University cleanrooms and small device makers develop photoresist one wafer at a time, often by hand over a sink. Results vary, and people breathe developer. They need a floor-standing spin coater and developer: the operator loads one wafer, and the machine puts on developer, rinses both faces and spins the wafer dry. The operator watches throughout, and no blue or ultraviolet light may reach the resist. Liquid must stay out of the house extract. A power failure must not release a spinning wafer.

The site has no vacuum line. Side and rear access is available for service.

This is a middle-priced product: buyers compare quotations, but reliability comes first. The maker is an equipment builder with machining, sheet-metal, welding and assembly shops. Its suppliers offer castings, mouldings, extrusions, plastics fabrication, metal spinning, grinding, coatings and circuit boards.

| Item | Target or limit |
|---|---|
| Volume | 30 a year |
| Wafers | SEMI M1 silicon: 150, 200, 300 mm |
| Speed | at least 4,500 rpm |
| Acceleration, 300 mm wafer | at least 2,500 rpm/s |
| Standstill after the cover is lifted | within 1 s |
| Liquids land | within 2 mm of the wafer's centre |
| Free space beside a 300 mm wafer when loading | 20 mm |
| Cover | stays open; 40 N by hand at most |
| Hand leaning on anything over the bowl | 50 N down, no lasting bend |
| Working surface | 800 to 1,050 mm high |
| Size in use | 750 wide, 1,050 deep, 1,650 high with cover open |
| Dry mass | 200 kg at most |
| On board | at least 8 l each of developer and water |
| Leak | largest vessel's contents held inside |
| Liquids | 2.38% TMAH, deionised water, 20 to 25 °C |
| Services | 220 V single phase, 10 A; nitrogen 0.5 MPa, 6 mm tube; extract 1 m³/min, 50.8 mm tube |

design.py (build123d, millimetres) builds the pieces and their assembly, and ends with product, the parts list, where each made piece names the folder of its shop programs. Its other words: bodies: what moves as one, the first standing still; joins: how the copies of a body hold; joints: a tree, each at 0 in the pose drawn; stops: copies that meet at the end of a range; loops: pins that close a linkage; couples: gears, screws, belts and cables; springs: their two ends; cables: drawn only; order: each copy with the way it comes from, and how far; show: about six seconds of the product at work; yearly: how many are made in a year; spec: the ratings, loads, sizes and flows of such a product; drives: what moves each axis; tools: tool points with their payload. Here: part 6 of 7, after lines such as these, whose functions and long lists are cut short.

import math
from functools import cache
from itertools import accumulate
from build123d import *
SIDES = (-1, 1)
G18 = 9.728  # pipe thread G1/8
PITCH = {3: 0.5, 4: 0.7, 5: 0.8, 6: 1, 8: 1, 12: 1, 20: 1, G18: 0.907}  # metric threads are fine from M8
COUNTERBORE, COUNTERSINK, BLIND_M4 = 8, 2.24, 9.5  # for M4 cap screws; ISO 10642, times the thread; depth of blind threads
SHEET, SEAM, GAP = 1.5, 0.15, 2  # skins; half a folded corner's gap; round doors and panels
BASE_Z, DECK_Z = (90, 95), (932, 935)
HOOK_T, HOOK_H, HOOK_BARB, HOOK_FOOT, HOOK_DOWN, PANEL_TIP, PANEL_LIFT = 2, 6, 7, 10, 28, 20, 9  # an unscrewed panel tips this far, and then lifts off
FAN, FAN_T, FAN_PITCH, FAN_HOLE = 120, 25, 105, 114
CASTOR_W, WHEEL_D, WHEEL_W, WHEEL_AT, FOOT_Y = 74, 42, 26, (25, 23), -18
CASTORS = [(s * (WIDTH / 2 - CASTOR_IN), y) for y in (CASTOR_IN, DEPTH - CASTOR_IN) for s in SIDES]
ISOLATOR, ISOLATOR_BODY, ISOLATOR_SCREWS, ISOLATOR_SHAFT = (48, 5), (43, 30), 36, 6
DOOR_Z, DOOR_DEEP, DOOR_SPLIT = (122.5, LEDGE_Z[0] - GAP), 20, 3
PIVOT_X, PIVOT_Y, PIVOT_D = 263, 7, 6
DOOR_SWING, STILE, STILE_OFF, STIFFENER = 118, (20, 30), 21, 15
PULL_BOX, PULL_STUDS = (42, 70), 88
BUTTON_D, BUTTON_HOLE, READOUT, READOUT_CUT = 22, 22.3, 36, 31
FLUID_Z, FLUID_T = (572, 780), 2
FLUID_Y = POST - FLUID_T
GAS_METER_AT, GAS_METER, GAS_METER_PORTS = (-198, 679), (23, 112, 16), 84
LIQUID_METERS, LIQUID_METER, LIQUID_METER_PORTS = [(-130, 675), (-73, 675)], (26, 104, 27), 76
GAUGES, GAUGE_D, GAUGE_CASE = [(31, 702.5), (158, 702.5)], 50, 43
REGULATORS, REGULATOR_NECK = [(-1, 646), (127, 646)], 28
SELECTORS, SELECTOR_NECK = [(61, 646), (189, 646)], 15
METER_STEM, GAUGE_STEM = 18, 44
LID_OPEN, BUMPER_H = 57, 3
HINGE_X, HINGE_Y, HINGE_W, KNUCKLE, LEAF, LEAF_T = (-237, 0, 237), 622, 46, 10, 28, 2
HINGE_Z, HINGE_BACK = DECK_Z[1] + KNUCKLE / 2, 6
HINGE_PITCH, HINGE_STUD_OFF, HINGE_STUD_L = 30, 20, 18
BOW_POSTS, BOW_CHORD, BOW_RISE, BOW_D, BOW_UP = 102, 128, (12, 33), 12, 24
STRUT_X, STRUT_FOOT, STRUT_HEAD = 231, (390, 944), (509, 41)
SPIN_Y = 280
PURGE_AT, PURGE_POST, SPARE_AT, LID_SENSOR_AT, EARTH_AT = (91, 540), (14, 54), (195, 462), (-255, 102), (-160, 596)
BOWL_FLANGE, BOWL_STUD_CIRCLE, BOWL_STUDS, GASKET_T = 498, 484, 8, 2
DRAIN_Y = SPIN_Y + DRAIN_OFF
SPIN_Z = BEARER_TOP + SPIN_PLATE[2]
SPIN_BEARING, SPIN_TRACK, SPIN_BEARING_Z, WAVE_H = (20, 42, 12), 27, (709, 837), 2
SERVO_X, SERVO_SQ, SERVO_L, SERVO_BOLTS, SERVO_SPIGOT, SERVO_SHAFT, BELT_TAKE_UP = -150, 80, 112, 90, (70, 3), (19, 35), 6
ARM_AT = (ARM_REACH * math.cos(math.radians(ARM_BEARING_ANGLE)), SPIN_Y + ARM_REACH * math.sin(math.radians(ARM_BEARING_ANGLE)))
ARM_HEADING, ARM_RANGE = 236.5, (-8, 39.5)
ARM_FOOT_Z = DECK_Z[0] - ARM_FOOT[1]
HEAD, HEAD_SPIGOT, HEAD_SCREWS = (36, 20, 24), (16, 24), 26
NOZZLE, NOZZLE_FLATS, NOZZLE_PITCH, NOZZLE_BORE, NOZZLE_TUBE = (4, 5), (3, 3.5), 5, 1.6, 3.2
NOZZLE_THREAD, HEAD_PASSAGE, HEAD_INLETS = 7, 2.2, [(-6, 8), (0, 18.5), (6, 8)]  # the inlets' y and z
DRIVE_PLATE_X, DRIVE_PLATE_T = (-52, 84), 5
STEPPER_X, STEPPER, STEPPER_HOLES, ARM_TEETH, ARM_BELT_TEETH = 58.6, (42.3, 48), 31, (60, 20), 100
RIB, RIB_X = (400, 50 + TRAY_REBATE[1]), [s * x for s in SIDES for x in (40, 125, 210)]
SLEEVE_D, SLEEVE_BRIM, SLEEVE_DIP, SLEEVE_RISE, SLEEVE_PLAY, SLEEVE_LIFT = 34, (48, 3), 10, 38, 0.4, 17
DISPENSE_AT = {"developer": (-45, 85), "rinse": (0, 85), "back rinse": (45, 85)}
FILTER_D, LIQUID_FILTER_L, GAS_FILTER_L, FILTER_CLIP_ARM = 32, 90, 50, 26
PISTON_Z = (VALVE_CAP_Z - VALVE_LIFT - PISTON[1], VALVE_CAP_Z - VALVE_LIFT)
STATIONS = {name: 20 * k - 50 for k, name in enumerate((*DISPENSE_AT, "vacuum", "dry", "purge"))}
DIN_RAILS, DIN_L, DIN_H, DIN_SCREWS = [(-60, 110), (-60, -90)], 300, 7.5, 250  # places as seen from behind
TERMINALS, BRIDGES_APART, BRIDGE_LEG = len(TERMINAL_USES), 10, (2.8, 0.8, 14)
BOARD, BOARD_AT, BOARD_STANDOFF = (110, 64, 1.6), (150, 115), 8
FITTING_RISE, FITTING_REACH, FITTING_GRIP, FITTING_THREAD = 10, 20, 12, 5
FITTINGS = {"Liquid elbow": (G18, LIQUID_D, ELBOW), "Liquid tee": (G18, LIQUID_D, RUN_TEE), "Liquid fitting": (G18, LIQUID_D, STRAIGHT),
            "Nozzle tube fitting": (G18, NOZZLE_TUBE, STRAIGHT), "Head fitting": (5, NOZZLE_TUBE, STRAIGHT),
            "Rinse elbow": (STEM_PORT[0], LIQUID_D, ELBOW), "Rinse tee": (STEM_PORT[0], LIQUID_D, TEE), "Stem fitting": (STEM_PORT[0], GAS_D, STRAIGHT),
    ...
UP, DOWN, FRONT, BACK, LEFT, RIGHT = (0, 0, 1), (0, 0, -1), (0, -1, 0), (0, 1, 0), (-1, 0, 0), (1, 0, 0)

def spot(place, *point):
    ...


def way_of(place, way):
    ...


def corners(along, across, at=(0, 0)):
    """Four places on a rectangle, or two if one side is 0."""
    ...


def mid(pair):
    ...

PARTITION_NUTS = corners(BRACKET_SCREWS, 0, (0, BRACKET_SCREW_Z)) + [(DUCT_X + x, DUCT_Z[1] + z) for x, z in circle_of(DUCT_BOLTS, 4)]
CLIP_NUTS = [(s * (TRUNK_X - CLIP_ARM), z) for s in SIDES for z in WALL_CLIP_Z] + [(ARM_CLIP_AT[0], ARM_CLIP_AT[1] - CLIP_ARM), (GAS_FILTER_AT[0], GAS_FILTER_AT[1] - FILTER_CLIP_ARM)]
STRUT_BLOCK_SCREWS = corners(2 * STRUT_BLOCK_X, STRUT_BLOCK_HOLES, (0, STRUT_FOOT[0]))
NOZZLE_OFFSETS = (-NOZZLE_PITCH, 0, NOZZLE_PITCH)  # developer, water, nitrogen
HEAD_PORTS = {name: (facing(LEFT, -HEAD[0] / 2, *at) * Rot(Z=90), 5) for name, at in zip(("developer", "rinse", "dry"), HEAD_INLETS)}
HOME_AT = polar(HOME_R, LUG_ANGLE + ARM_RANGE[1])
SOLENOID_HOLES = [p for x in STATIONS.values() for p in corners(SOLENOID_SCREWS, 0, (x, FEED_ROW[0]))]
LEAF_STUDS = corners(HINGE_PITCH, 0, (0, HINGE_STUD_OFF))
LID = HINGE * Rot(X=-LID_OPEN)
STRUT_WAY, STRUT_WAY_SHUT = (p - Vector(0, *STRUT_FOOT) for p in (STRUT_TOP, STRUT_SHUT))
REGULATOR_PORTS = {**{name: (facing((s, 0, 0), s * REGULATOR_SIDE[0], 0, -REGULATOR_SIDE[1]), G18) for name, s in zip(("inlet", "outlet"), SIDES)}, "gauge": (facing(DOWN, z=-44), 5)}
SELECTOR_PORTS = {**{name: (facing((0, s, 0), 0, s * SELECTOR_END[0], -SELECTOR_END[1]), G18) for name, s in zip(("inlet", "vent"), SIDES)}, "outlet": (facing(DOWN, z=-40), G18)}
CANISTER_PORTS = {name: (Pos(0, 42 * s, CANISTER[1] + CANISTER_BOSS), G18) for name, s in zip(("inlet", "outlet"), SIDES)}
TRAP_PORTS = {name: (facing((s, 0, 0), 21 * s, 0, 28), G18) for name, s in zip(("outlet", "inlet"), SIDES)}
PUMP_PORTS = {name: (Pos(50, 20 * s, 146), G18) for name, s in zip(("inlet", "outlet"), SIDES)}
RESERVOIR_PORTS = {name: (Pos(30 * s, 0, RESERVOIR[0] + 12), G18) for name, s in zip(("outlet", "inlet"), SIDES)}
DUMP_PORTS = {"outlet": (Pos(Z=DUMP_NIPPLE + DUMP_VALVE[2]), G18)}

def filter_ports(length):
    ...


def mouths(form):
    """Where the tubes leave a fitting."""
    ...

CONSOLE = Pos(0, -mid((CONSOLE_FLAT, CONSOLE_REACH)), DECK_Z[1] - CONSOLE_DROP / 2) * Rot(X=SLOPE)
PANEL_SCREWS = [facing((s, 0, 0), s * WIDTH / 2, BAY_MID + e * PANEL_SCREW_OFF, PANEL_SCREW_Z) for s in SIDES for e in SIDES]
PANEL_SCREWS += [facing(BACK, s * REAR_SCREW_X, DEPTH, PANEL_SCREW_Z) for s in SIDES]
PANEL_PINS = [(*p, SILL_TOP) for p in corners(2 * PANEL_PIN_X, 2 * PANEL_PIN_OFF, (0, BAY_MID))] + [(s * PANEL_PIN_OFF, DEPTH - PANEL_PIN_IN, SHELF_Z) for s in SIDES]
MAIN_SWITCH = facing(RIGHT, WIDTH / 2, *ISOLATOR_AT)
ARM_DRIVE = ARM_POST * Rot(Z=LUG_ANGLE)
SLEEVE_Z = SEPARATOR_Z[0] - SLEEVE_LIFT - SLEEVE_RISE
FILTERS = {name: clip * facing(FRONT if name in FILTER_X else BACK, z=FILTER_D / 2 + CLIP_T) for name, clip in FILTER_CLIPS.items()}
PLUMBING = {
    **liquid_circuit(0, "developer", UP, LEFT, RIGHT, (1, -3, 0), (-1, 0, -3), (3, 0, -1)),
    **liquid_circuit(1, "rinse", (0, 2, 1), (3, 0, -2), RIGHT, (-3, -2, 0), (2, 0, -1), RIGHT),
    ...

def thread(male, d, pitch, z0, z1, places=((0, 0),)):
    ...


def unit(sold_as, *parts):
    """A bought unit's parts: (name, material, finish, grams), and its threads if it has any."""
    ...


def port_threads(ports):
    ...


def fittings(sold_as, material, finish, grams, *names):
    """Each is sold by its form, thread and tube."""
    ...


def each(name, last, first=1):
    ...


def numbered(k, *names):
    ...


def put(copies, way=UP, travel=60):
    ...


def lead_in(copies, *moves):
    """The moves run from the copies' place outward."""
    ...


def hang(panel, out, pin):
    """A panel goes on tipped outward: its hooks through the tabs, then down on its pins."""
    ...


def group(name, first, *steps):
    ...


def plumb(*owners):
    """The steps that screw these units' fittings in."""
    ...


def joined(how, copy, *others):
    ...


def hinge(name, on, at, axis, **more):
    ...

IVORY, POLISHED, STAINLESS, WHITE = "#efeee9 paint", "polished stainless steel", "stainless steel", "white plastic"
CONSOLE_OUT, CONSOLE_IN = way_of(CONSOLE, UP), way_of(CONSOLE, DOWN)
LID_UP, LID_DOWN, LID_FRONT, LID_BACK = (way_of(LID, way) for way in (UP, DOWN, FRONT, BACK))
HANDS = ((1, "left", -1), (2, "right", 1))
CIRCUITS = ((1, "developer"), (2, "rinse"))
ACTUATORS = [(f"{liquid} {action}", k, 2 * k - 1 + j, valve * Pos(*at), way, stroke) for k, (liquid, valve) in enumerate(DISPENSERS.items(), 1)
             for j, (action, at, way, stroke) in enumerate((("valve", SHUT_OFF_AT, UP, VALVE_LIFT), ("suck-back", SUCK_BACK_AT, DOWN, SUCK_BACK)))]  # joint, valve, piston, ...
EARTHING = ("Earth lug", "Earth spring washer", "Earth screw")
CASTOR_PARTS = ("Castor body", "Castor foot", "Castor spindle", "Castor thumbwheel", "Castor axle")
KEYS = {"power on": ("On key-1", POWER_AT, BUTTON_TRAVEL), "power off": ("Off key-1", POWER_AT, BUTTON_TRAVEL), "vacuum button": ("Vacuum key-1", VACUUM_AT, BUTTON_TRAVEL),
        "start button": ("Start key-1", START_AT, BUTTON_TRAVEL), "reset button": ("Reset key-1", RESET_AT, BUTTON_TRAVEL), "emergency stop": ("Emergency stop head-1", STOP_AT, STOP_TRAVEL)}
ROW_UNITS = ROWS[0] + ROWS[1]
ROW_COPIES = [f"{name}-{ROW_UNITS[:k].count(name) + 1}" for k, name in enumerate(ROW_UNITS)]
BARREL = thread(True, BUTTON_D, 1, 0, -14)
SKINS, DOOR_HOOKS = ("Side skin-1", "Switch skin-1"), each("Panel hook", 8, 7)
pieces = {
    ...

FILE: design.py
    **unit("levelling castor, plate 80 x 80, 90 high, nylon wheel, 250 kg", ("Castor plate", "mild steel", "zinc steel", 260),
           ("Castor body", "aluminium", IVORY, 330, thread(False, 12, 1.75, 64, 73, [(0, FOOT_Y)])), ("Castor spindle", "mild steel", "zinc steel", 130, thread(True, 12, 1.75, 62, 72, [(0, FOOT_Y)])),
           ("Castor foot", "rubber NBR", "black rubber", 60), ("Castor thumbwheel", "PA6", "#f0301c plastic", 20), ("Castor wheel", "PA6", "black plastic", 40),
           ("Castor axle", "mild steel", "blackened steel", 35)),
    **unit("louvred fan filter 120 with mat", ("Vent grille", "ABS", "#dcdce0 plastic", 70, thread(False, 4, 0.7, 0, 5, corners(FAN_PITCH, FAN_PITCH)))),
    **unit("axial fan 120 x 120 x 25, 24 V 4 W, 135 m3/h", ("Fan", "PBT-GF30", "black plastic", 172)),
    **unit("round panel plug, two poles and earth, 250 V 16 A, M20 x 1 with nut", ("Mains inlet", "zinc", "nickel", 35, thread(True, 20, 1, 0, -12)),
           ("Mains inlet nut", "brass", "nickel", 9, thread(False, 20, 1, 0, 6))),
    **unit("main switch, 2-pole, 16 A 400 V, plate 48 x 48, padlock handle", ("Main switch plate", "ABS", "yellow plastic", 11), ("Main switch knob", "PA6", "red plastic", 8),
           ("Main switch", "PA6-GF30 V0", "black plastic", 60, thread(False, 4, 0.7, -SHEET, -14, corners(ISOLATOR_SCREWS, ISOLATOR_SCREWS)))),
    **unit("open grommet for a hole of 25 in sheet of 1.5", ("Grommet", "rubber EPDM", "black rubber", 2)),
    **unit("crimp ring lug M4 for earth wire, toothed, 2.5 mm2", ("Earth lug", "copper", "tin", 1)),
    **unit("flanged push-in bush for a hole of 12, 152 long", ("Arm bush", "PTFE", WHITE, 8)),
    **unit("bulkhead union, 6 mm tube, M12 x 1", ("Nitrogen inlet", "stainless steel 316", STAINLESS, 33, thread(True, 12, 1, 0, -16))),
    **unit("bulkhead union with plug, 6 mm tube, M12 x 1", ("Spare port", "stainless steel 316", POLISHED, 36, thread(True, 12, 1, 0, -16))),
    **unit("flush pull 58 x 105, two M4 studs", ("Door pull", "zinc", "chrome", 140, thread(True, 4, 0.7, 0, -7, corners(0, PULL_STUDS)))),
    **unit("clevis pin ISO2341 A 6 x 35", ("Door pivot", "stainless steel 304", STAINLESS, 9)),
    **unit("thrust washer 6.4 x 12 x 2.5, nylon", ("Door washer", "PA6", WHITE, 0.2)),
    **unit("magnetic catch 46 x 14, 4 kg", ("Door catch", "ferrite magnet in ABS", WHITE, 14)),
    **unit("touch panel 6.5 inch, cut-out 182 x 117, 24 V 6 W", ("Touch panel", "PC-ABS V0", "#27484e plastic", 560), ("Touch screen", "glass", "#7482cc plastic", 45),
           ("Touch panel clip", "mild steel", "zinc steel", 7, thread(False, 4, 0.7, -20, -10, [(5, 0)]))),
    **unit("digital vacuum switch 30 x 30, 0 to -101 kPa, 24 V, with panel adapter", ("Vacuum switch", "PBT", "black plastic", 40), ("Vacuum switch keys", "PBT", "light grey plastic", 1),
           ("Vacuum switch display", "PC", "#a8483e plastic", 1), ("Vacuum switch clamp", "PBT", "black plastic", 6)),
    **unit("twin push button 22 mm, 1 NO + 1 NC, pilot lamp 24 V", ("Power button", "PA6", "#dfe2e4 plastic", 45, BARREL), ("On key", "PC", "#12a56e plastic", 3), ("Off key", "PC", "#ee2436 plastic", 3)),
    **unit("push button 22 mm, latching, green, lit 24 V", ("Vacuum button", "aluminium", "chrome", 45, BARREL), ("Vacuum key", "PC", "#3cb82a plastic", 3)),
    **unit("push button 22 mm, momentary, flush, lit 24 V", ("Start button", "aluminium", "chrome", 42, BARREL), ("Start key", "PC", "#93b07c plastic", 3)),
    **unit("push button 22 mm, momentary, blue", ("Reset button", "aluminium", "chrome", 35, BARREL), ("Reset key", "PC", "#0c62c0 plastic", 2)),
    **unit("emergency stop button 22 mm, twist release, 2 NC, with yellow disc", ("Emergency stop button", "PA6", "#dfe2e4 plastic", 42, BARREL),
           ("Emergency stop head", "PA6", "#f01c1c plastic", 14), ("Emergency stop disc", "PC", "#fbd50a plastic", 3)),
    **unit("panel nut M22 x 1", ("Button nut", "brass", "nickel", 8, thread(False, BUTTON_D, 1, 0, 5))),
    **unit("bridge handle 110 long, holes 96 apart", ("Panel handle", "zinc", "chrome", 80)),
    **unit("nitrogen flowmeter 5 to 50 l/min with needle valve", ("Gas flowmeter", "PC", "#cfd3dc plastic", 60, thread(True, 12, 1, 0, -METER_STEM, corners(0, GAS_METER_PORTS))),
           ("Gas flowmeter cap", "ABS", "#fbe24a plastic", 1), ("Gas needle knob", "ABS", "black plastic", 6)),
    **unit("liquid flowmeter 0.05 to 0.5 l/min with needle valve, PFA", ("Liquid flowmeter", "PFA", "#e6e8ee plastic", 140, thread(True, 12, 1, 0, -METER_STEM, corners(0, LIQUID_METER_PORTS))),
           ("Liquid flowmeter scale", "PP", "#f0c208 plastic", 1), ("Liquid needle knob", "PP", "black plastic", 6)),
    **unit("panel pressure gauge 50, 0 to 4 bar, G1/8, with ring nut", ("Pressure gauge", "mild steel", "black paint", 85, thread(True, GAUGE_CASE, 1, 0, -22) + thread(True, G18, PITCH[G18], 10 - GAUGE_STEM, -GAUGE_STEM)),
           ("Gauge dial", "aluminium", "white paint", 4), ("Gauge pointer", "aluminium", "black paint", 0.2), ("Gauge glass", "PC", "clear", 1.3),
           ("Gauge clamp", "PA6", "black plastic", 7, thread(False, GAUGE_CASE, 1, 0, 12))),
    **unit("panel regulator 0.02 to 0.2 MPa, G1/8", ("Regulator", "aluminium", "#d8d8d0 paint", 160, thread(True, REGULATOR_NECK, 1, -FLUID_T, 6) + port_threads(REGULATOR_PORTS)),
           ("Regulator knob", "acetal (POM)", "#c6c6ca plastic", 12), ("Regulator nut", "acetal (POM)", "#d8d8d0 plastic", 2, thread(False, REGULATOR_NECK, 1, 0, 6))),
    **unit("three-way ball valve, panel mount, G1/8", ("Selector valve", "stainless steel 316", STAINLESS, 170, thread(True, SELECTOR_NECK, 1, -FLUID_T, 8) + port_threads(SELECTOR_PORTS)),
           ("Selector stem", "stainless steel 316", STAINLESS, 4), ("Selector handle", "PA6", "#26262e plastic", 8), ("Selector nut", "stainless steel 316", STAINLESS, 4, thread(False, SELECTOR_NECK, 1, 0, 4))),
    **unit("weld stud M5 x 12, ISO 13918 PT, stainless", ("Bowl stud", "stainless steel 304", STAINLESS, 1.7, thread(True, 5, 0.8, 2, 12))),
    **unit("inductive sensor M12, flush, steel face, 6 mm, PNP 24 V, two channels", ("Lid interlock sensor", "stainless steel 316", STAINLESS, 26, thread(True, 12, 1, 0, -35))),
    **unit("inductive sensor M8, flush, 2 mm, PNP 24 V, two channels, for wiring in series", ("Door interlock sensor", "stainless steel 316", STAINLESS, 12, thread(True, 8, 1, 0, -35))),
    **unit("inductive sensor M8, flush, 1.5 mm, PNP 24 V, plug M8", ("Arm home sensor", "brass", "nickel", 12, thread(True, 8, 1, 0, -35))),
    **unit("bow handle 135 long, M4 holes 102 apart", ("Lid handle", "zinc", "chrome", 140, thread(False, 4, 0.7, 0, 8, corners(BOW_POSTS, 0)))),
    **unit("butt hinge 46 x 56 x 2, stainless, one leaf plain for welding, the other with two studs M4 x 18", ("Hinge lid leaf", "stainless steel 304", POLISHED, 27),
           ("Hinge deck leaf", "stainless steel 304", POLISHED, 40, thread(True, 4, 0.7, -KNUCKLE / 2 - 2, -KNUCKLE / 2 - HINGE_STUD_L, LEAF_STUDS))),
    **unit("gas spring 6/15, stroke 180, length 450, 50 N, oil damped as it shuts, eyes, stainless", ("Gas spring tube", "stainless steel 304", STAINLESS, 120), ("Gas spring rod", "stainless steel 304", "chrome", 55)),
    **unit("steel distance sleeve 5.5 x 10 x 13.5", ("Panel spacer", "mild steel S235", IVORY, 5.8)),
    **unit("spacer sleeve 6.2 x 10 x 10", ("Strut spacer", "stainless steel 304", STAINLESS, 3.8)),
    **unit("shoulder screw 6 x 16, M5, ISO 7379", ("Strut pivot", "stainless steel 304", STAINLESS, 7.5, thread(True, 5, 0.8, -16, -25.5))),
    **unit("precision lock nut M20 x 1, 32 x 10, radial screws", ("Spindle lock nut", "alloy steel 42CrMo4", "blackened steel", 36, thread(False, 20, 1, 0, 10))),
    **unit("wave spring washer 35 x 41.5, free height 3.5, 100 N at 2", ("Wave spring", "stainless spring steel 301", STAINLESS, 2)),
    **unit("AC servo motor 80 flange with encoder, 0.75 kW, 2.39 N m, 3000 rpm, 6000 rpm at most", ("Spin motor case", "aluminium and steel", "black paint", 2088), ("Spin motor shaft", "steel C45", "steel", 312)),
    **unit("timing pulley HTD 5M, 30 teeth, 15 mm belt, bore 19, keyway", ("Spin pulley", "aluminium 6061", "aluminium", 85, [{"male": False, "d": 5, "pitch": 0.8, "from": [0, 9.5, 4], "to": [0, 16.5, 4]}])),
    **unit("timing belt HTD 5M, 15 wide, 450 long, 90 teeth", ("Spin belt", "rubber", "black rubber", 23)),
    **unit("parallel key DIN6885 A 6 x 6 x 20", ("Spindle key", "steel C45", "steel", 5.3)),
    **unit("hexagon standoff M5 x 35, male and female", ("Chamber standoff", "stainless steel 303", STAINLESS, 15, thread(True, 5, 0.8, 0, 8) + thread(False, 5, 0.8, -35, -23))),
    **unit("rotary shaft seal 12 x 22 x 7, PTFE lip in a stainless case, dry running", ("Rotary seal", "PTFE", "dark grey plastic", 5)),
    **unit("shaft sleeve 9 x 12 x 16, stainless, 58 HRC, plunge ground", ("Seal sleeve", "stainless steel 440C", STAINLESS, 6)),
    **unit("flat sealing washer 12 x 18 x 2", ("Rinse nozzle washer", "rubber EPDM", "black rubber", 0.4)),
    **fittings("push-in fitting for chemicals, EPDM seal", "PP", WHITE, 3, "Liquid elbow", "Liquid tee", "Liquid fitting", "Nozzle tube fitting", "Rinse elbow", "Rinse tee", "Stem fitting",
               "Flowmeter elbow", "Vacuum fitting", "Vacuum elbow", "Vacuum tee"),
    **fittings("compression fitting with gripping ferrule", "PFA", WHITE, 2, "Head fitting"),
    **fittings("push-in fitting", "brass", "nickel", 16, "Gas flowmeter elbow", "Gas elbow", "Gas fitting", "Gauge elbow"),
    **fittings("push-in fitting", "brass", "nickel", 9, "Pilot fitting", "Pilot elbow"),
    **fittings("push-in check valve, EPDM seat, free from the thread", "stainless steel 316", STAINLESS, 14, "Check valve"),
    **fittings("compression fitting with ferrule", "stainless steel 316", STAINLESS, 22, "Pipe elbow"),
    **unit("blanking plug M5 with seal", ("Pilot plug", "brass", "nickel", 2, thread(True, 5, PITCH[5], 0, 1.5 - FITTING_THREAD))),
    **unit("blanking plug G1/8 with seal", ("Gallery plug", "brass", "nickel", 5, thread(True, G18, PITCH[G18], 0, 1.5 - FITTING_THREAD))),
    **unit("thread sealing washer 5 x 10 x 1, nylon", ("Stroke screw washer", "PA6", WHITE, 0.1)),
    **unit("hexagon standoff M3 x 8, male and female", ("Board standoff", "brass", "nickel", 1.7, thread(True, 3, 0.5, 0, 6) + thread(False, 3, 0.5, -BOARD_STANDOFF, 5.5 - BOARD_STANDOFF))),
    **unit("nylon P-clip 6.5 mm, 10 wide, M4", ("Mains clip", "PA6", "black plastic", 0.8)),
    **unit("flat sintered silencer G1/8", ("Silencer", "brass", "brass", 6, thread(True, G18, PITCH[G18], 0, -FITTING_THREAD))),
    **unit("nylon P-clip 13 mm, 10 wide, M4", ("Tube clip", "PA6", "black plastic", 1.1)),
    **unit("nylon P-clip 16 mm, 10 wide, M4", ("Cable clip", "PA6", "black plastic", 1.3)),
    **unit("nylon P-clip 32 mm, 10 wide, M4", ("Filter clip", "PA6", "black plastic", 2.4)),
    **unit("two-phase hybrid stepper motor, NEMA 17 flange, 48 long, 2 A, 0.55 N m", ("Arm motor case", "aluminium and steel", "black paint", 360, thread(False, 3, 0.5, 0, -4.5, corners(STEPPER_HOLES, STEPPER_HOLES))),
           ("Arm motor shaft", "stainless steel 303", "steel", 7)),
    **unit("timing pulley GT2, 60 teeth, 6 mm belt, bore 20", ("Arm pulley", "aluminium 6061", "aluminium", 29, [{"male": False, "d": 3, "pitch": 0.5, "from": [0, 10, 3.5], "to": [0, 16, 3.5]}])),
    **unit("timing pulley GT2, 20 teeth, 6 mm belt, bore 5", ("Arm motor pulley", "aluminium 6061", "aluminium", 6, [{"male": False, "d": 3, "pitch": 0.5, "from": [0, 2.5, 3.5], "to": [0, 8, 3.5]}])),
    **unit("timing belt GT2, 6 wide, 200 long, 100 teeth", ("Arm belt", "rubber", "black rubber", 2)),
    **unit("pressure canister 10 l with dip tube, EPDM seal and 0.3 MPa relief valve", ("Canister", "stainless steel 316L", STAINLESS, 3600, port_threads(CANISTER_PORTS))),
    **unit("slim waste can 10 l, 120 x 430 x 220, with handle and plug-in level switch", ("Waste bottle", "HDPE", WHITE, 700)),
    **unit("flexible pipe coupling for 50 mm pipe, 90 long", ("Drain coupling", "rubber EPDM", "black rubber", 70)),
    **unit("worm drive hose clip DIN 3017, 50 to 70, 12 wide, stainless", ("Hose clamp", "stainless steel 304", STAINLESS, 25)),
    **unit("in-line capsule filter 0.1 um, 1 l/min, PES in PP, G1/8", ("Liquid filter", "PP", WHITE, 45, port_threads(filter_ports(LIQUID_FILTER_L)))),
    **unit("in-line gas filter 0.003 um, 50 l/min, 0.7 MPa, PTFE in PP, G1/8", ("Gas filter", "PP", WHITE, 28, port_threads(filter_ports(GAS_FILTER_L)))),
    **unit("3/2 direct-acting solenoid valve, normally closed, EPDM seals, orifice 2, G1/8 with swivel nipple, plug, 24 V 4 W",
           ("Dump valve", "stainless steel 316", "black plastic", 150, thread(True, G18, PITCH[G18], 0, -FITTING_THREAD) + port_threads(DUMP_PORTS))),
    **unit("pressure switch G1/8, set to 0.4 MPa, 24 V", ("Gas pressure switch", "stainless steel 316", STAINLESS, 45, thread(True, G18, PITCH[G18], 0, -FITTING_THREAD))),
    **unit("vacuum reservoir 0.75 l with foot, two ports G1/8", ("Vacuum reservoir", "stainless steel 304", STAINLESS, 600, port_threads(RESERVOIR_PORTS))),
    **unit("optical leak sensor 24 V", ("Leak sensor", "PFA", WHITE, 20)),
    **unit("3/2 poppet solenoid valve for a manifold, 18 wide, orifice 2.5, -0.1 to 0.7 MPa, 24 V 2 W", ("Solenoid valve", "aluminium and PBT", "black plastic", 65),
           ("Solenoid gasket", "rubber NBR", "black rubber", 0.2)),
    **unit("vacuum filter with liquid trap, G1/8", ("Vacuum trap", "PP", "light grey plastic", 90, port_threads(TRAP_PORTS))),
    **unit("oil-free piston vacuum pump 220 V 90 W, 30 l/min, -85 kPa", ("Vacuum pump", "aluminium and steel", "dark grey paint", 3400, port_threads(PUMP_PORTS))),
    **unit("rubber buffer mount 20 x 15 M4, stud and tapped hole", ("Pump mount", "rubber", "black rubber", 12, thread(True, 4, 0.7, 0, -5) + thread(False, 4, 0.7, 15, 9))),
    **unit("top-hat rail EN 60715 35 x 7.5, 300 long", ("DIN rail", "mild steel", "zinc steel", 105)),
    **unit("end stop for 35 mm rail, 9.5 wide, screw type", ("End stop", "PA6-GF30 V0", "grey plastic", 9, thread(False, 4, 0.7, DIN_H, DIN_H + 28))),
    **unit("slotted wiring duct 40 x 60, 300 long, with cover", ("Wire duct", "PVC", "grey plastic", 75), ("Wire duct cover", "PVC", "grey plastic", 32)),
    **unit("circuit breaker 2-pole C10 230 V, 30 mA", ("Main breaker", "PA6-GF30 V0", "light grey plastic", 180)),
    **unit("mains filter 250 V 10 A for rail", ("Mains filter", "mild steel", "zinc steel", 300)),
    **unit("contactor 3-pole 9 A, coil 24 V DC", ("Contactor", "PA6-GF30 V0", "light grey plastic", 130)),
    **unit("relay module for rail, coil 24 V DC, contact 230 V 6 A", ("Pump relay", "PA6-GF30 V0", "light grey plastic", 70)),
    **unit("rail power supply 24 V 5 A 120 W", ("Power supply", "aluminium", "aluminium", 432)),
    **unit("configurable safety relay, 12 in, 6 out with off-delay, 45 wide, 24 V", ("Safety relay", "PC V0", "yellow plastic", 290)),
    **unit("compact controller for rail with three pulse outputs, 24 in, 16 out, 24 V", ("PLC", "PC V0", "dark grey plastic", 410)),
    **unit("stepper driver 24 V 2 A for rail", ("Stepper driver", "aluminium", "black paint", 230)),
    **unit("four-level sensor terminal for 35 mm rail, 1.5 mm2, 13 A", ("Terminal", "PA6-GF30 V0", "light grey plastic", 13)),
    **unit("earth terminal for 35 mm rail, 2.5 mm2, its foot bonds to the rail", ("Earth terminal", "PA6-GF30 V0", "#9cc43c plastic", 10)),
    **unit(f"plug-in terminal bridge, {TERMINALS} forked legs at 5.2", ("Terminal bridge", "phosphor bronze", "red plastic", 6)),
    **unit("servo drive 0.75 kW, 230 V, 5.5 A, 70 x 168 x 180, with 24 V control supply, safe torque off, dynamic brake and standstill contact",
           ("Servo drive", "aluminium and PC-ABS V0", "dark grey plastic", 1600)),
    **unit("braking resistor 100 ohm 100 W, aluminium case", ("Braking resistor", "aluminium", "aluminium", 110)),
}
pieces["Spin belt"]["flexible"] = pieces["Arm belt"]["flexible"] = pieces["Terminal bridge"]["flexible"] = True
pieces["Deck"]["threads"] = thread(False, 12, 1, 0, DECK_Z[0] - DECK_Z[1], [LID_SENSOR_AT]) + thread(False, 4, 0.7, 0, DECK_Z[0] - DECK_Z[1], STRUT_BLOCK_SCREWS + [EARTH_AT])
pieces["Drive plate"]["threads"] = thread(False, 8, 1, 0, DRIVE_PLATE_T, [HOME_AT])
pieces["Nozzle"]["threads"] = thread(True, NOZZLE[0], PITCH[NOZZLE[0]], 0, NOZZLE_THREAD - 2)
pieces["Nozzle head"]["threads"] = (thread(False, NOZZLE[0], PITCH[NOZZLE[0]], -HEAD_SPIGOT[1], NOZZLE_THREAD - HEAD_SPIGOT[1], [(0, y) for y in NOZZLE_OFFSETS])
                                    + thread(False, 4, 0.7, 0, BLIND_M4, corners(HEAD_SCREWS, 0)) + port_threads(HEAD_PORTS))

bodies = {
    "frame": ["Base plate-1"],
    "spin": [*numbered(1, "Spindle shaft", "Spindle lock nut", "Slinger", "Chuck O-ring", "Chuck", "Chuck pin", "Wafer", "Spin pulley", "Spin pulley screw", "Spindle key", "Seal sleeve"),
             *each("Spindle bearing inner ring", 2)],
    "spin motor": ["Spin motor shaft-1", "Spin pulley-2", "Spin pulley screw-2"],
    "arm": [*numbered(1, "Arm shaft", "Dispense arm", "Arm bush", "Nozzle head", "Tube guide", "Stop collar", "Arm pulley"), *each("Arm bearing inner ring", 2), *each("Arm screw", 4),
            *each("Nozzle", 3), *each("Head fitting", 3), *each("Head screw", 3), *each("Arm set screw", 2)],
    "arm motor": ["Arm motor shaft-1", "Arm motor pulley-1", "Arm set screw-3"],
    "lid": [*numbered(1, "Lid", "Window", "Port cover", "Lid handle"), *each("Lid side", 2), *each("Window screw", 8), *each("Window nut", 8), *each("Port screw", 2), *each("Port nut", 2),
            *each("Lid handle screw", 2), *each("Bumper", 2), *each("Hinge lid leaf", 3), *each("Strut post", 2),
            *each("Strut spacer", 4, 3), *each("Strut pivot", 4, 3), *numbered(2, *EARTHING), "Earth nut-1", *each("Window spring washer", 8), *each("Port spring washer", 2)],
    **{f"{hand} strut": [f"Gas spring rod-{k}"] for k, hand, _ in HANDS},
    **{f"{hand} strut tube": [f"Gas spring tube-{k}"] for k, hand, _ in HANDS},
    **{f"{hand} door": [f"{hand.title()} door-1", *numbered(k, "Door strike", "Door stile", "Door stiffener", "Door pull"), *each("Pivot block", 2 * k, 2 * k - 1), *each("Pull nut", 2 * k, 2 * k - 1)]
       + [*DOOR_HOOKS, "Centring jig-1", *each("Jig peg", 4), *each("Jig screw", 4)] * (hand == "right") for k, hand, _ in HANDS},
    **{f"{liquid} {control}": numbered(k, *parts) for k, liquid in CIRCUITS
       for control, *parts in (("selector", "Selector stem", "Selector handle"), ("regulator", "Regulator knob"), ("needle", "Liquid needle knob"))},
    **{name: numbered(n, "Valve piston", "Valve poppet", "Piston O-ring") + [f"Rod O-ring-{k}"] * (way == UP) for name, k, n, _, way, _ in ACTUATORS},
    "nitrogen needle": ["Gas needle knob-1"],
    "main switch": ["Main switch knob-1"],
    "drain sleeve": ["Drain sleeve-1", "Sleeve O-ring-1"],
    **{name: [copy] for name, (copy, _, _) in KEYS.items()},
    **{f"castor {k}": numbered(k, *CASTOR_PARTS) for k in range(1, 5)},
    **{f"wheel {k}": [f"Castor wheel-{k}"] for k in range(1, 5)},
}

joints = [
    hinge("spin", "frame", (0, SPIN_Y, mid(SPIN_BEARING_Z)), UP),
    hinge("spin motor", "frame", (SERVO_X, SPIN_Y, SPIN_Z), UP),
    hinge("arm", "frame", (*ARM_AT, DECK_Z[0]), UP, range=ARM_RANGE),
    hinge("arm motor", "frame", (ARM_AT[0] + STEPPER_X, ARM_AT[1], ARM_FOOT_Z), UP),
    hinge("lid", "frame", (0, HINGE_Y, HINGE_Z), RIGHT, range=(0, LID_OPEN), holds_by=["Gas spring tube-1", "Gas spring rod-1"]),
    *[hinge(f"{hand} strut", "frame", (s * STRUT_X, *STRUT_FOOT), RIGHT) for _, hand, s in HANDS],
    *[{"name": f"{hand} strut tube", "type": "slide", "on": f"{hand} strut", "moves": f"{hand} strut tube", "at": [s * STRUT_X, *STRUT_FOOT], "axis": list(STRUT_WAY.normalized()),
       "range": [STRUT_WAY_SHUT.length - STRUT_WAY.length, 0]} for _, hand, s in HANDS],
    *[hinge(f"{hand} door", "frame", (s * PIVOT_X, PIVOT_Y, mid(DOOR_Z)), (0, 0, s), range=(0, DOOR_SWING), holds_by=numbered(k, "Door catch", "Door strike")) for k, hand, s in HANDS],
    *[hinge(f"{liquid} selector", "frame", (x, FLUID_Y, z), BACK, range=(0, 180), holds_by=numbered(k, "Selector valve", "Selector handle")) for (k, liquid), (x, z) in zip(CIRCUITS, SELECTORS)],
    *[hinge(f"{liquid} regulator", "frame", (x, FLUID_Y, z), BACK) for (_, liquid), (x, z) in zip(CIRCUITS, REGULATORS)],
    *[hinge(f"{liquid} needle", "frame", (x, FLUID_Y, z - LIQUID_METER_PORTS / 2), BACK) for (_, liquid), (x, z) in zip(CIRCUITS, LIQUID_METERS)],
    hinge("nitrogen needle", "frame", (GAS_METER_AT[0], FLUID_Y, GAS_METER_AT[1] - GAS_METER_PORTS / 2), BACK),
    hinge("main switch", "frame", MAIN_SWITCH.position, LEFT, range=(0, 90), holds_by=["Main switch-1", "Main switch knob-1"]),
    {"name": "drain sleeve", "type": "slide", "on": "frame", "moves": "drain sleeve", "at": [0, DRAIN_Y, SLEEVE_Z + SLEEVE_RISE], "axis": UP, "range": [0, SLEEVE_LIFT],
     "holds_by": ["Sleeve O-ring-1", "Separator spigot-1"]},
    *[{"name": name, "type": "slide", "on": "frame", "moves": name, "at": list((CONSOLE * Pos(*at)).position), "axis": CONSOLE_IN, "range": [0, travel]} for name, (_, at, travel) in KEYS.items()],
    *[{"name": name, "type": "slide", "on": "frame", "moves": name, "at": list(spot(place, 0, 0, PISTON_Z[0])), "axis": way_of(place, way), "range": [0, stroke]}
      for name, _, _, place, way, stroke in ACTUATORS],
    *[hinge(f"castor {k}", "frame", (x, y, BASE_Z[0] - 10), UP) for k, (x, y) in enumerate(CASTORS, 1)],
    *[hinge(f"wheel {k}", f"castor {k}", (x, y + WHEEL_AT[0], WHEEL_AT[1]), RIGHT) for k, (x, y) in enumerate(CASTORS, 1)],
]

joins = [
    # Cabinet: MIG fillets on the tubes, stitches on the sheet
    *joined("weld", "Base plate-1", *each("Post", 6), "Front sill-1", "Rear sill-1", *each("Side sill", 2), *each("Short sill", 2), "Partition-1"),
    *[j for name in ("Front sill-1", "Front rail-1", "Ledge-1", "Soffit-1", *each("Panel strip", 2), "Console shell-1") for j in joined("weld", name, "Post-1", "Post-2")],
    *[j for name in ("Rear sill-1", "Rear rail-1", "Shelf rail-1") for j in joined("weld", name, "Post-5", "Post-6")],
    *[j for k in (1, 2) for name in numbered(k, "Side sill", "Side rail", "Bearer") for j in joined("weld", name, f"Post-{k}", f"Post-{k + 2}")],
    *[j for k in (1, 2) for name in numbered(k, "Short sill", "Short rail") for j in joined("weld", name, f"Post-{k + 2}", f"Post-{k + 4}")],
    *[j for k, skin in enumerate(SKINS, 1) for j in joined("weld", skin, f"Post-{k}", f"Post-{k + 2}", f"Post-{k + 4}", *numbered(k, "Side sill", "Side rail", "Console cheek"))],
    *[j for name in ("Front beam-1", "Rear beam-1") for j in joined("weld", name, *each("Bearer", 2))],
    *[j for k, name in enumerate(("Side rail-1", "Side rail-2", "Rear rail-1"), 1) for j in joined("weld", name, *each("Panel tab", 2 * k, 2 * k - 1))],
    *[j for k, name in enumerate((*each("Side sill", 2), "Shelf rail-1"), 1) for j in joined("weld", name, *each("Panel pin", 2 * k, 2 * k - 1))],
    *[j for k, name in enumerate((*each("Service panel", 2), "Rear panel-1", "Right door-1"), 1) for j in joined("weld", name, *each("Panel hook", 2 * k, 2 * k - 1))],
    *[[*numbered(k, "Panel tab", "Panel spacer"), "weld"] for k, _ in enumerate(PANEL_SCREWS, 1)],
    *joined("weld", "Hinge rail-1", *each("Short rail", 2)),
    ["Sensor tab-1", "Ledge-1", "weld"],
    *joined("weld", "Partition-1", "Post-3", "Post-4"),
    *joined("weld", "Shelf-1", "Partition-1", "Shelf rail-1"),
    *joined("weld", "Console shell-1", *each("Console cheek", 2)),
    *joined("press", "Partition-1", *each("Partition nut", len(PARTITION_NUTS + CLIP_NUTS)), *each("Standoff", 8)),
    *joined("press", "Console shell-1", *each("Console nut", 6)),
    *[j for k, hand, _ in HANDS for j in joined("weld", f"{hand.title()} door-1", *numbered(k, "Door strike", "Door stile", "Door stiffener"), *each("Pivot block", 2 * k, 2 * k - 1))],
    *[j for k, _, _ in HANDS for j in joined("weld", f"Door stile-{k}", *each("Pivot block", 2 * k, 2 * k - 1))],
    # Stainless: TIG, and capacitor-discharge studs
    *joined("weld", "Deck-1", *each("Bowl stud", BOWL_STUDS)),
    *joined("weld", "Bowl-1", "Bowl collar-1", "Drain pipe-1", "Drain baffle-1"),
    *[j for k in (1, 2) for j in joined("weld", f"Lid side-{k}", "Lid-1", f"Strut post-{k}")],
    *joined("weld", "Lid-1", *each("Hinge lid leaf", 3)),
    ["Rim-1", "Rim collar-1", "weld"], ["Exhaust duct-1", "Duct flange-1", "weld"],
    # Polypropylene: hot gas
    *joined("weld", "Tray floor-1", *each("Tray front", 2), *each("Tray side", 2), *each("Tray rib", len(RIB_X))),
    *[j for name in each("Tray front", 2) for j in joined("weld", name, *each("Tray side", 2))],
    *joined("weld", "Separator shell-1", "Separator floor-1", "Separator top-1", "Separator socket-1"),
    ["Separator floor-1", "Separator spigot-1", "weld"], ["Separator top-1", "Dip tube-1", "weld"],

    *joined("press", "Spindle shaft-1", *each("Spindle bearing inner ring", 2), "Slinger-1", "Seal sleeve-1"),
    ["Arm shaft-1", "Arm bearing inner ring-2", "press"],
    *joined("press", "Spindle plate-1", *each("Spindle plate dowel", 2)),
    *joined("press", "Drive plate-1", *each("Stop pin", 2)),
    ["Chuck-1", "Chuck pin-1", "press"], ["Vacuum chamber-1", "Rotary seal-1", "press"], ["Rim-1", "Parking pot-1", "press"], ["Dispense arm-1", "Arm bush-1", "press"],
    *[j for name in each("Terminal bridge", 2) for j in joined("clamp", name, *each("Terminal", TERMINALS))],
    *[[name, "Drain coupling-1", "clamp"] for name in each("Hose clamp", 2)], *joined("clamp", "Drain coupling-1", "Drain pipe-1", "Dip tube-1"),
    *[[f"Filter clip-{k}", name, "clamp"] for k, name in enumerate((*each("Liquid filter", 2), "Gas filter-1"), 1)],
    *[j for k, _ in CIRCUITS for j in joined("crimp", f"Link pipe-{k}", *each("Pipe elbow", 2 * k, 2 * k - 1))],  # by their ferrules
    *[[*numbered(k, "Lid side", "Bumper"), "glue"] for k in (1, 2)],
    ["Wafer-1", "Chuck-1", "rests"], ["Chuck-1", "Spindle shaft-1", "rests"], ["Rim-1", "Deck-1", "rests"], ["Tray floor-1", "Base plate-1", "rests"],
    *joined("rests", "Tray grating-1", *each("Tray rib", len(RIB_X))), *joined("rests", "Centring jig-1", *DOOR_HOOKS), ["Leak sensor-1", "Tray floor-1", "rests"],
    *[[name, "Ledge-1", "rests"] for name in each("Door pin", 2)], *[[name, "Base plate-1", "rests"] for name in each("Door pivot", 2)],
    *[[name, "Tray grating-1", "rests"] for name in (*each("Canister", 2), "Waste bottle-1")],
    # Within bought units
    ["Touch screen-1", "Touch panel-1", "glue"], *[[*numbered(k, "Gauge glass", "Pressure gauge"), "glue"] for k in (1, 2)],
    *joined("glue", "Vacuum switch-1", "Vacuum switch keys-1", "Vacuum switch display-1"), ["Vacuum switch clamp-1", "Vacuum switch-1", "snap"],
    *[[*numbered(k, *pair), "press"] for k in (1, 2) for pair in (("Gauge pointer", "Pressure gauge"), ("Selector handle", "Selector stem"))],
    *[[*numbered(k, "Castor spindle", part), how] for k in range(1, 5) for part, how in (("Castor foot", "glue"), ("Castor thumbwheel", "press"))],
]

order = [
    # Welded cabinet
    {"put": ["Base plate-1"]},
    put(each("Post", 6)),
    put(["Front sill-1", "Rear sill-1"], UP, 900), put([*each("Side sill", 2), *each("Short sill", 2)], UP, 900),
    put(["Shelf rail-1", "Ledge-1", "Soffit-1", *each("Bearer", 2)], UP, 700),
    put(["Front beam-1", "Rear beam-1"], UP, 400),
    put(each("Panel strip", 2), BACK, 60), put("Sensor tab-1", DOWN),

    group("partition", "Partition-1", put([*each("Partition nut", len(PARTITION_NUTS + CLIP_NUTS)), *each("Standoff", 4)], BACK), put(each("Standoff", 8, 5), FRONT)),
    put("@partition", UP, 900),
    put("Shelf-1", BACK, 260), put(each("Panel pin", len(PANEL_PINS))),
    put(["Front rail-1", "Rear rail-1"]), put([*each("Side rail", 2), *each("Short rail", 2)]),
    put("Hinge rail-1"),
    *[put(each(name, last, first), way) for name in ("Panel tab", "Panel spacer") for first, last, way in ((1, 2, LEFT), (3, 4, RIGHT), (5, 6, BACK))],
    put("Side skin-1", LEFT), put("Switch skin-1", RIGHT),
    group("console", "Console shell-1", put(each("Console nut", 6), CONSOLE_IN, 15), put("Console cheek-1", LEFT), put("Console cheek-2", RIGHT)),
    put("@console", FRONT),
    *[put(numbered(k, "Castor plate", "Castor wheel", *CASTOR_PARTS), DOWN) for k in range(1, 5)],
    *[lead_in(each(name, 16)[k::2], (0, 0, -drop), (0, 80 * s, 0), (0, 0, -100)) for name, drop in (("Castor washer", 2), ("Castor bolt", 10.5)) for k, s in enumerate(SIDES)],

    # Rear bay
    put(each("Grommet", 3), BACK, 260), lead_in(each("Grommet", 5, 4), (0, 0, 60), (0, 160, 0)),
    group("pump", "Vacuum pump-1", *plumb("pump")), put(each("Pump mount", 4)), lead_in("@pump", (0, 0, 20), (0, 250, 0)),
    group("reservoir", "Vacuum reservoir-1", *plumb("reservoir")), lead_in("@reservoir", (0, 0, 40), (0, 250, 0)),
    *[lead_in(copies, (0, 0, 170), (0, 250, 0)) for copies in (each("Pump screw", 4), each("Reservoir spring washer", 2), each("Reservoir screw", 2), *(each(name, 6, 4) for name in EARTHING))],
    put("Vent grille-1", LEFT), put("Fan-1", RIGHT), put(each("Fan screw", 4), RIGHT),
    put("Vent grille-2", RIGHT), put(each("Grille screw", 4), LEFT),
    put("Main switch-1", LEFT), put(["Main switch plate-1", "Main switch knob-1"], RIGHT), put(each("Main switch screw", 4), RIGHT),
    group("electrics", "Electrical plate-1", put([*each("DIN rail", 2), "Wire duct-1"], BACK), put(each("Rail screw", 6), BACK, 80),
          *[put(copy, LEFT, 350) for copy in ROW_COPIES], put([*each("End stop screw", ROW_UNITS.count("End stop")), *each("Terminal bridge", 2)], BACK, 150),
          put(["Servo drive-1", "Braking resistor-1", "Earth lug-3"], BACK, 200), put([*each("Servo drive spring washer", 4), "Earth spring washer-3"], BACK, 200),
          put([*each("Servo drive screw", 4), *each("Resistor screw", 2), "Earth screw-3", *each("Board standoff", 6), *each("Mains clip", 8)], BACK, 200), put("Valve board-1", BACK, 200),
          put([*each("Board screw", 6), *each("Cable clip screw", 14, 7)], BACK, 200), put("Wire duct cover-1", RIGHT, 350)),
    put("@electrics", BACK, 300), put(each("Electrical plate screw", 4), BACK, 250),

    # Wet bay
    *[step for part in ("clip", "clip screw") for step in (put([*each(f"Tube {part}", 2), *each(f"Cable {part}", 2)], UP, 300),
                                                           put([f"Tube {part}-3", *each(f"Cable {part}", 6, 3)], FRONT))],
    group("tray", "Tray floor-1", put(each("Tray front", 2)), put([*each("Tray side", 2), *each("Tray rib", len(RIB_X)), "Leak sensor-1"]), put("Tray grating-1")),
    lead_in("@tray", (0, 0, 30), (0, -700, 0)),
    group("duct", "Exhaust duct-1", put("Duct flange-1", BACK, 300)),
    lead_in("@duct", (0, -300, 0), (0, 0, -25), (0, -700, 0)),
    *[lead_in([f"Partition screw-{k}" for k in pair], (0, -12, 0), (12 * s, 0, 0), (0, -700, 0)) for s, pair in zip(SIDES, ((4, 5), (3, 6)))],
    group("sleeve", "Drain sleeve-1", put("Sleeve O-ring-1"), put("Separator spigot-1", DOWN, 90)),
    group("separator", "Separator shell-1", put("Separator socket-1", RIGHT), put("Separator floor-1", DOWN), put("Separator bracket-1", DOWN), put(each("Separator screw", 2), DOWN, 80),
          put("@sleeve", DOWN), put("Separator top-1"), put("Dip tube-1", UP, 130), put("Separator O-ring-1", RIGHT)),
    lead_in("@separator", (-30, 0, 0), (0, 0, -190), (0, -700, 0)), put(each("Partition screw", 2), FRONT, 700),
    *[step for k, liquid in enumerate(DISPENSE_AT, 1) for step in (
        group(f"{liquid} shut-off piston", f"Valve piston-{2 * k - 1}", put(f"Piston O-ring-{2 * k - 1}", FRONT), put(f"Rod O-ring-{k}", BACK)),
        group(f"{liquid} suck-back piston", f"Valve piston-{2 * k}", put(f"Piston O-ring-{2 * k}", FRONT)),
        group(f"{liquid} actuator", f"Valve cylinder-{k}", *plumb(f"{liquid} valve plug"), put(f"Suckback spring-{k}", FRONT), put(f"@{liquid} shut-off piston", FRONT),
              put(f"@{liquid} suck-back piston", FRONT), put(each("Valve diaphragm", 2 * k, 2 * k - 1), BACK), put(each("Valve poppet", 2 * k, 2 * k - 1), BACK)),
        group(f"{liquid} valve body", f"Valve body-{k}", *plumb(f"{liquid} valve inlet", f"{liquid} valve outlet")))],
    group("manifold", "Solenoid manifold-1", *plumb("manifold"), *[put(numbered(k, "Solenoid valve", "Solenoid gasket"), FRONT) for k in range(1, len(STATIONS) + 1)],
          put(each("Solenoid screw", len(SOLENOID_HOLES)), FRONT)),
    group("valves", "Valve plate-1", *[put(f"@{liquid} {part}", FRONT, 90) for part in ("valve body", "actuator") for liquid in DISPENSE_AT],
          *[put(each(name, count), FRONT, 90) for name, count in (("Shutoff spring", 3), ("Valve gasket", 3), ("Valve cap", 3), ("Valve spring washer", 12), ("Valve screw", 12),
                                                                  ("Stroke screw", 3), ("Stroke screw washer", 3), ("Stroke lock nut", 3))],
          *plumb(*[f"{liquid} valve pilot" for liquid in DISPENSE_AT]), put("@manifold", FRONT, 120), put(each("Manifold screw", 2), FRONT, 120),
          put("Vacuum trap-1", FRONT, 120), put(each("Trap screw", 2), FRONT, 120), *plumb("trap")),
    lead_in("@valves", (0, -20, 0), (0, 0, -220), (0, -700, 0)), put(each("Valve plate screw", 4), FRONT),
    group("distributor", "Gas distributor-1", *plumb("distributor"), put("Gas pressure switch-1", LEFT)), put("@distributor", FRONT, 400), put(each("Distributor screw", 2), FRONT, 400),
    put("Drain coupling-1", UP, 300), put(each("Hose clamp", 2), UP, 300),
    *[step for k, (name, copy, way) in enumerate((("developer", "Liquid filter-1", UP), ("rinse", "Liquid filter-2", UP), ("dry", "Gas filter-1", FRONT)), 1) for step in (
        group(f"{name} filter", copy, put(f"Filter clip-{k}", way_of(FILTERS[name], UP)), *plumb(f"{name} filter")), put(f"@{name} filter", way, 40), put(f"Filter clip screw-{k}", way, 40))],

    # Spindle
    group("rotor", "Spindle shaft-1", put(numbered(1, "Spindle bearing inner ring", "Spindle bearing outer ring"), DOWN, 120), put("Spindle lock nut-1", DOWN, 120), put("Bearing spacer-1", UP, 220),
          put(numbered(2, "Spindle bearing inner ring", "Spindle bearing outer ring"), UP, 100), put("Spindle key-1", RIGHT), put("Seal sleeve-1", DOWN)),
    group("chamber", "Vacuum chamber-1", put("Rotary seal-1"), *plumb("chamber")),
    group("spindle", "Spindle plate-1", put(each("Spindle plate dowel", 2)), put("Spindle housing-1"), put(each("Housing screw", 4), UP, 200), put("@rotor", UP, 250),
          put(["Spin motor case-1", "Spin motor shaft-1"], UP, 260), put(each("Spin motor screw", 4), UP, 240), put(each("Spin motor nut", 4), DOWN),
          put(each("Spin pulley", 2), DOWN), put(each("Spin pulley screw", 2), FRONT, 90), {"put": ["Spin belt-1"], "in_place": "wound"},
          put(each("Chamber standoff", 4), DOWN, 80), put("Belt guard-1", DOWN), put("@chamber", DOWN), put([*each("Chamber screw", 2), *each("Belt guard screw", 2)], DOWN, 80)),
    put("@spindle", UP, 400), put([*each("Spindle plate screw", 4), "Tube clip-4"], UP, 300), put("Tube clip screw-4", UP, 300),

    # Deck with bowl and arm drive
    group("bowl", "Bowl-1", put(["Bowl collar-1", "Drain baffle-1"], UP, 150), put("Drain pipe-1", DOWN), put(each("Rinse nozzle washer", 2), UP, 160),
          put(each("Back rinse nozzle", 2), UP, 160), put(each("Rinse nozzle nut", 2), DOWN), *plumb("left jet", "right jet")),
    group("drive plate", "Drive plate-1", put(each("Stop pin", 2), DOWN), put("Sensor nut-1"), put("Arm home sensor-1"), put(["Arm motor case-1", "Arm motor shaft-1"], UP, 80),
          put(each("Arm motor screw", 4), DOWN)),
    group("arm shaft", "Arm shaft-1", put(numbered(2, "Arm bearing inner ring", "Arm bearing outer ring"), DOWN, 160)),
    group("arm drive", "Arm post-1", put("@arm shaft", UP, 160), put(numbered(1, "Arm bearing inner ring", "Arm bearing outer ring"), DOWN),
          put("@drive plate", DOWN, 100), put(each("Drive plate screw", 4), DOWN), put("Stop collar-1", DOWN),
          put("Arm set screw-1", way_of(ARM_DRIVE, FRONT)), put(["Arm pulley-1", "Arm motor pulley-1"], DOWN), put("Arm set screw-2", way_of(ARM_DRIVE, FRONT)), put("Arm set screw-3", FRONT),
          {"put": ["Arm belt-1"], "in_place": "wound"}),
    group("deck", "Deck-1", put(each("Bowl stud", BOWL_STUDS), DOWN), put(["Purge post-1", "Spare port-1", *each("Strut block", 2)]), put(each("Deck port nut", 2), DOWN), *plumb("purge post"),
          put(each("Strut block screw", 4), UP, 80), *[put(copy, UP, 80) for copy in ("Earth lug-9", "Earth spring washer-9", "Deck earth screw-1")],
          put("Lid interlock sensor-1", DOWN), put("Deck port nut-3", DOWN),
          put("Bowl gasket-1", DOWN), put("@bowl", DOWN), put(each("Bowl nut", BOWL_STUDS), DOWN, 400), put("@arm drive", DOWN, 450), put(each("Arm post screw", 4), UP, 80)),
    put("@deck", UP, 400), put(each("Deck screw", 12), UP, 80),
    put("Wave spring-1", UP, 200), put("Spindle cap-1", UP, 200), put(each("Spindle cap screw", 4), UP, 200), put("Slinger-1", UP, 200), put("Shaft guard-1", UP, 200),
    put("Air ring-1", UP, 200), put(each("Air ring screw", 4), UP, 200), put("Chuck O-ring-1", UP, 200),
    group("chuck", "Chuck-1", put("Chuck pin-1", RIGHT, 100)), put("@chuck", UP, 200),
    group("rim", "Rim-1", put("Rim collar-1", DOWN), put("Parking pot-1")), put("@rim", UP, 100),
    group("head", "Nozzle head-1", put(each("Nozzle", 3), DOWN), *plumb("head")),
    group("arm", "Dispense arm-1", put("@head"), put(["Tube guide-1", "Arm bush-1"]), put(each("Head screw", 3), DOWN)),
    put("@arm", UP, 170), put(each("Arm screw", 4)),

    # Controls
    *[group(f"{liquid} regulator", numbered(k, "Regulator", "Regulator knob"), *plumb(f"{liquid} regulator")) for k, liquid in CIRCUITS],
    *[group(f"{liquid} selector", numbered(k, "Selector valve", "Selector stem"), *plumb(f"{liquid} selector"), put(f"Dump valve-{k}", BACK), *plumb(f"{liquid} dump")) for k, liquid in CIRCUITS],
    group("fluid panel", "Fluid panel-1", put(each("Panel handle", 2), FRONT), put(each("Panel handle screw", 4), FRONT), put(each("Panel handle nut", 4), BACK),
          put(numbered(1, "Gas flowmeter", "Gas flowmeter cap", "Gas needle knob"), FRONT),
          *[step for k in (1, 2) for step in (put(numbered(k, "Liquid flowmeter", "Liquid flowmeter scale", "Liquid needle knob"), FRONT, 90),
                                              put(numbered(k, "Pressure gauge", "Gauge dial", "Gauge pointer", "Gauge glass"), FRONT, 100))],
          put([*each("Flowmeter nut", 6), *each("Gauge clamp", 2)], BACK),
          *[put(f"@{liquid} {control}", BACK, 90) for _, liquid in CIRCUITS for control in ("regulator", "selector")], put([*each("Regulator nut", 2), *each("Selector nut", 2)], FRONT),
          put(each("Selector handle", 2), FRONT), *plumb("gas meter", *[f"{liquid} {name}" for _, liquid in CIRCUITS for name in ("meter", "gauge")]), put(each("Link pipe", 2), BACK)),
    put("@fluid panel", FRONT, 260), put(each("Fluid panel screw", 6), FRONT, 220),
    group("faceplate", "Faceplate-1",
          *[put(numbered(1, *parts), CONSOLE_OUT, 90) for parts in (
              ("Touch panel", "Touch screen"), ("Vacuum switch", "Vacuum switch keys", "Vacuum switch display"), ("Power button", "On key", "Off key"), ("Vacuum button", "Vacuum key"),
              ("Start button", "Start key"), ("Reset button", "Reset key"), ("Emergency stop button", "Emergency stop head", "Emergency stop disc"))],
          *[lead_in(each("Touch panel clip", 2 * k, 2 * k - 1), (6 * s, 0, 0), way_of(CONSOLE, (0, 0, -80))) for k, _, s in HANDS],
          put([*each("Clip screw", 4), "Vacuum switch clamp-1", *each("Button nut", 5)], CONSOLE_IN)),
    put("@faceplate", CONSOLE_OUT, 100), put(each("Faceplate screw", 6), CONSOLE_OUT),

    # Lid
    group("lid", "Lid-1", put("Lid side-1", LEFT), put("Lid side-2", RIGHT), put("Strut post-1", RIGHT), put("Strut post-2", LEFT),
          *[put(numbered(k, "Hinge deck leaf", "Hinge lid leaf"), LID_BACK) for k in (1, 2, 3)],
          put("Window-1", LID_DOWN, 120), put(each("Window screw", 8), LID_UP), put(each("Window spring washer", 8), LID_DOWN, 120), put(each("Window nut", 8), LID_DOWN, 120),
          put("Port cover-1", LID_UP), put(each("Port screw", 2), LID_DOWN, 120), put(each("Port spring washer", 2), LID_UP), put(each("Port nut", 2), LID_UP),
          put("Lid handle-1", LID_FRONT), put(each("Lid handle screw", 2), LID_BACK), put(each("Bumper", 2), LID_DOWN),
          *[lead_in(name, way_of(LID, (0, -60, 0)), way_of(LID, (0, 0, -150))) for name in numbered(2, *EARTHING)], put("Earth nut-1", LID_BACK, 12)),
    put("@lid", UP, 120),
    *[lead_in(copies, (0, 0, -70), (0, 250, 0)) for copies in (each("Hinge washer", 6), each("Hinge nut", 6), *numbered(1, *EARTHING), "Earth lug-10", "Earth nut-4")],
    *[step for k, _, s in HANDS for step in (put(f"Strut spacer-{k}", (s, 0, 0)), put(f"Strut spacer-{k + 2}", (-s, 0, 0)), put(numbered(k, "Gas spring tube", "Gas spring rod"), FRONT, 30),
                                             put(f"Strut pivot-{k}", (s, 0, 0)), put(f"Strut pivot-{k + 2}", (-s, 0, 0)))],

    # Vessels, doors and panels
    *[step for (k, liquid), s in zip(CIRCUITS, SIDES) for step in (group(f"{liquid} canister", f"Canister-{k}", *plumb(f"{liquid} canister")),
                                                                   lead_in(f"@{liquid} canister", (0, 0, 6), (0, -140, 0), (-20 * s, 0, 0), (0, -300, 0)))],
    {**lead_in("Waste bottle-1", (0, 0, 6), (0, -600, 0)), "aside": dict.fromkeys(bodies["drain sleeve"], [0, 0, SLEEVE_LIFT])},
    put([*each("Door catch", 2), *each("Door washer", 2)]), put(each("Catch screw", 4)),
    put(each("Door interlock sensor", 2), FRONT, 250), lead_in(each("Door sensor nut", 2), (0, 35, 0), (0, 0, -40), (0, -300, 0)),
    group("jig", "Centring jig-1", put(each("Jig peg", 4), FRONT), put(each("Jig screw", 4), BACK)),
    *[step for k, hand, _ in HANDS for step in (
        group(f"{hand} door", f"{hand.title()} door-1", put([*numbered(k, "Door strike", "Door stiffener"), *each("Pivot block", 2 * k, 2 * k - 1)], BACK), put(f"Door stile-{k}", BACK),
              put(f"Door pull-{k}", FRONT), put(each("Pull nut", 2 * k, 2 * k - 1), BACK),
              *[put(DOOR_HOOKS, BACK), lead_in("@jig", (0, 0, HOOK_BARB + 1), (0, 80, 0))] * (hand == "right")), put(f"@{hand} door", FRONT, 200))],
    put(each("Door top washer", 2), FRONT, 200), lead_in(each("Door pin", 2), (0, 0, 15), (0, -200, 0)), *[lead_in(f"Door pivot-{k}", (0, 0, 70), (0, 55, 0), (150 * s, 0, 0)) for k, _, s in HANDS],
    group("utilities", "Utility plate-1", put(["Mains inlet-1", "Nitrogen inlet-1"], BACK), put(["Mains inlet nut-1", "Inlet nut-1"], FRONT),
          *[put(copy, FRONT) for copy in numbered(7, *EARTHING)], put("Earth nut-2", BACK)),
    put("@utilities", BACK, 100), put(each("Utility screw", 4), BACK),
    *[group(f"{hand} panel", f"Service panel-{k}", put(each("Panel hook", 2 * k, 2 * k - 1), (-s, 0, 0))) for k, hand, s in HANDS],
    group("rear panel", "Rear panel-1", put(each("Panel hook", 6, 5), FRONT), *[put(copy, FRONT) for copy in numbered(8, *EARTHING)], put("Earth nut-3", BACK)),
    *[step for k, (name, way) in enumerate((("left", LEFT), ("right", RIGHT), ("rear", BACK)), 1)
      for step in (hang(f"@{name} panel", Vector(way), Vector(PANEL_PINS[2 * k - 1])), put(each("Panel screw", 2 * k, 2 * k - 1), way))],
    lead_in("Wafer-1", (0, 0, 35), (0, -600, 0)),
]


def via(point, way, place=Pos(), body="frame"):
    return [body, list(spot(place, *point)), list(way_of(place, way))]


def run(d, finish, *points, start=()):
    """A cable or tube along straight lines, its corners rounded to ten diameters where there is room."""
    points, through = [Vector(p) for p in points], list(start)
    points = [b for a, b in zip([None, *points], points) if a is None or (b - a).length > 1]
    legs = [b - a for a, b in zip(points, points[1:])]
    wanted = [0, *(10 * d * math.tan(math.radians(u.get_angle(v)) / 2) for u, v in zip(legs, legs[1:])), 0]
    room = [1, *(leg.length / max(a + b, leg.length) for leg, a, b in zip(legs, wanted, wanted[1:])), 1]
    back = [length * min(shares) for length, *shares in zip(wanted, room, room[1:])]
    ways = [leg.normalized() for leg in legs]
    for corner, length, u, v in zip(points, back, ways[:1] + ways, ways + ways[-1:]):
        turn = u.get_angle(v)
        crest = [(corner + (v - u).normalized() * length * math.tan(math.radians(turn) / 4), (u + v).normalized())] if turn > 100 else []
        for point, way in ((corner - u * length, u), *crest, (corner + v * length, v)):
            if not through or (point - Vector(through[-1][1])).length > 0.5:
                through.append(via(point, way))
    return {"d": d, "finish": finish, "through": through}


def square(start, *moves):
    """Points from start on: each move is a dict of the coordinates that change."""
    return [tuple(p.values()) for p in accumulate(moves, lambda p, move: {**p, **move}, initial=dict(zip("xyz", start)))]


def bridge(a, b, **level):
    """From a out to a level on one axis, across, and in to b."""
    return square(a, level) + square(b, level)[::-1]


def out_of(port, lead, branch=0):
    """From the bottom of a fitting's socket to lead past its mouth."""
    kind, place = PLUMBING[port]
    return [spot(place * mouths(FITTINGS[kind][2])[branch], 0, 0, z) for z in (-FITTING_GRIP, 0, lead)]
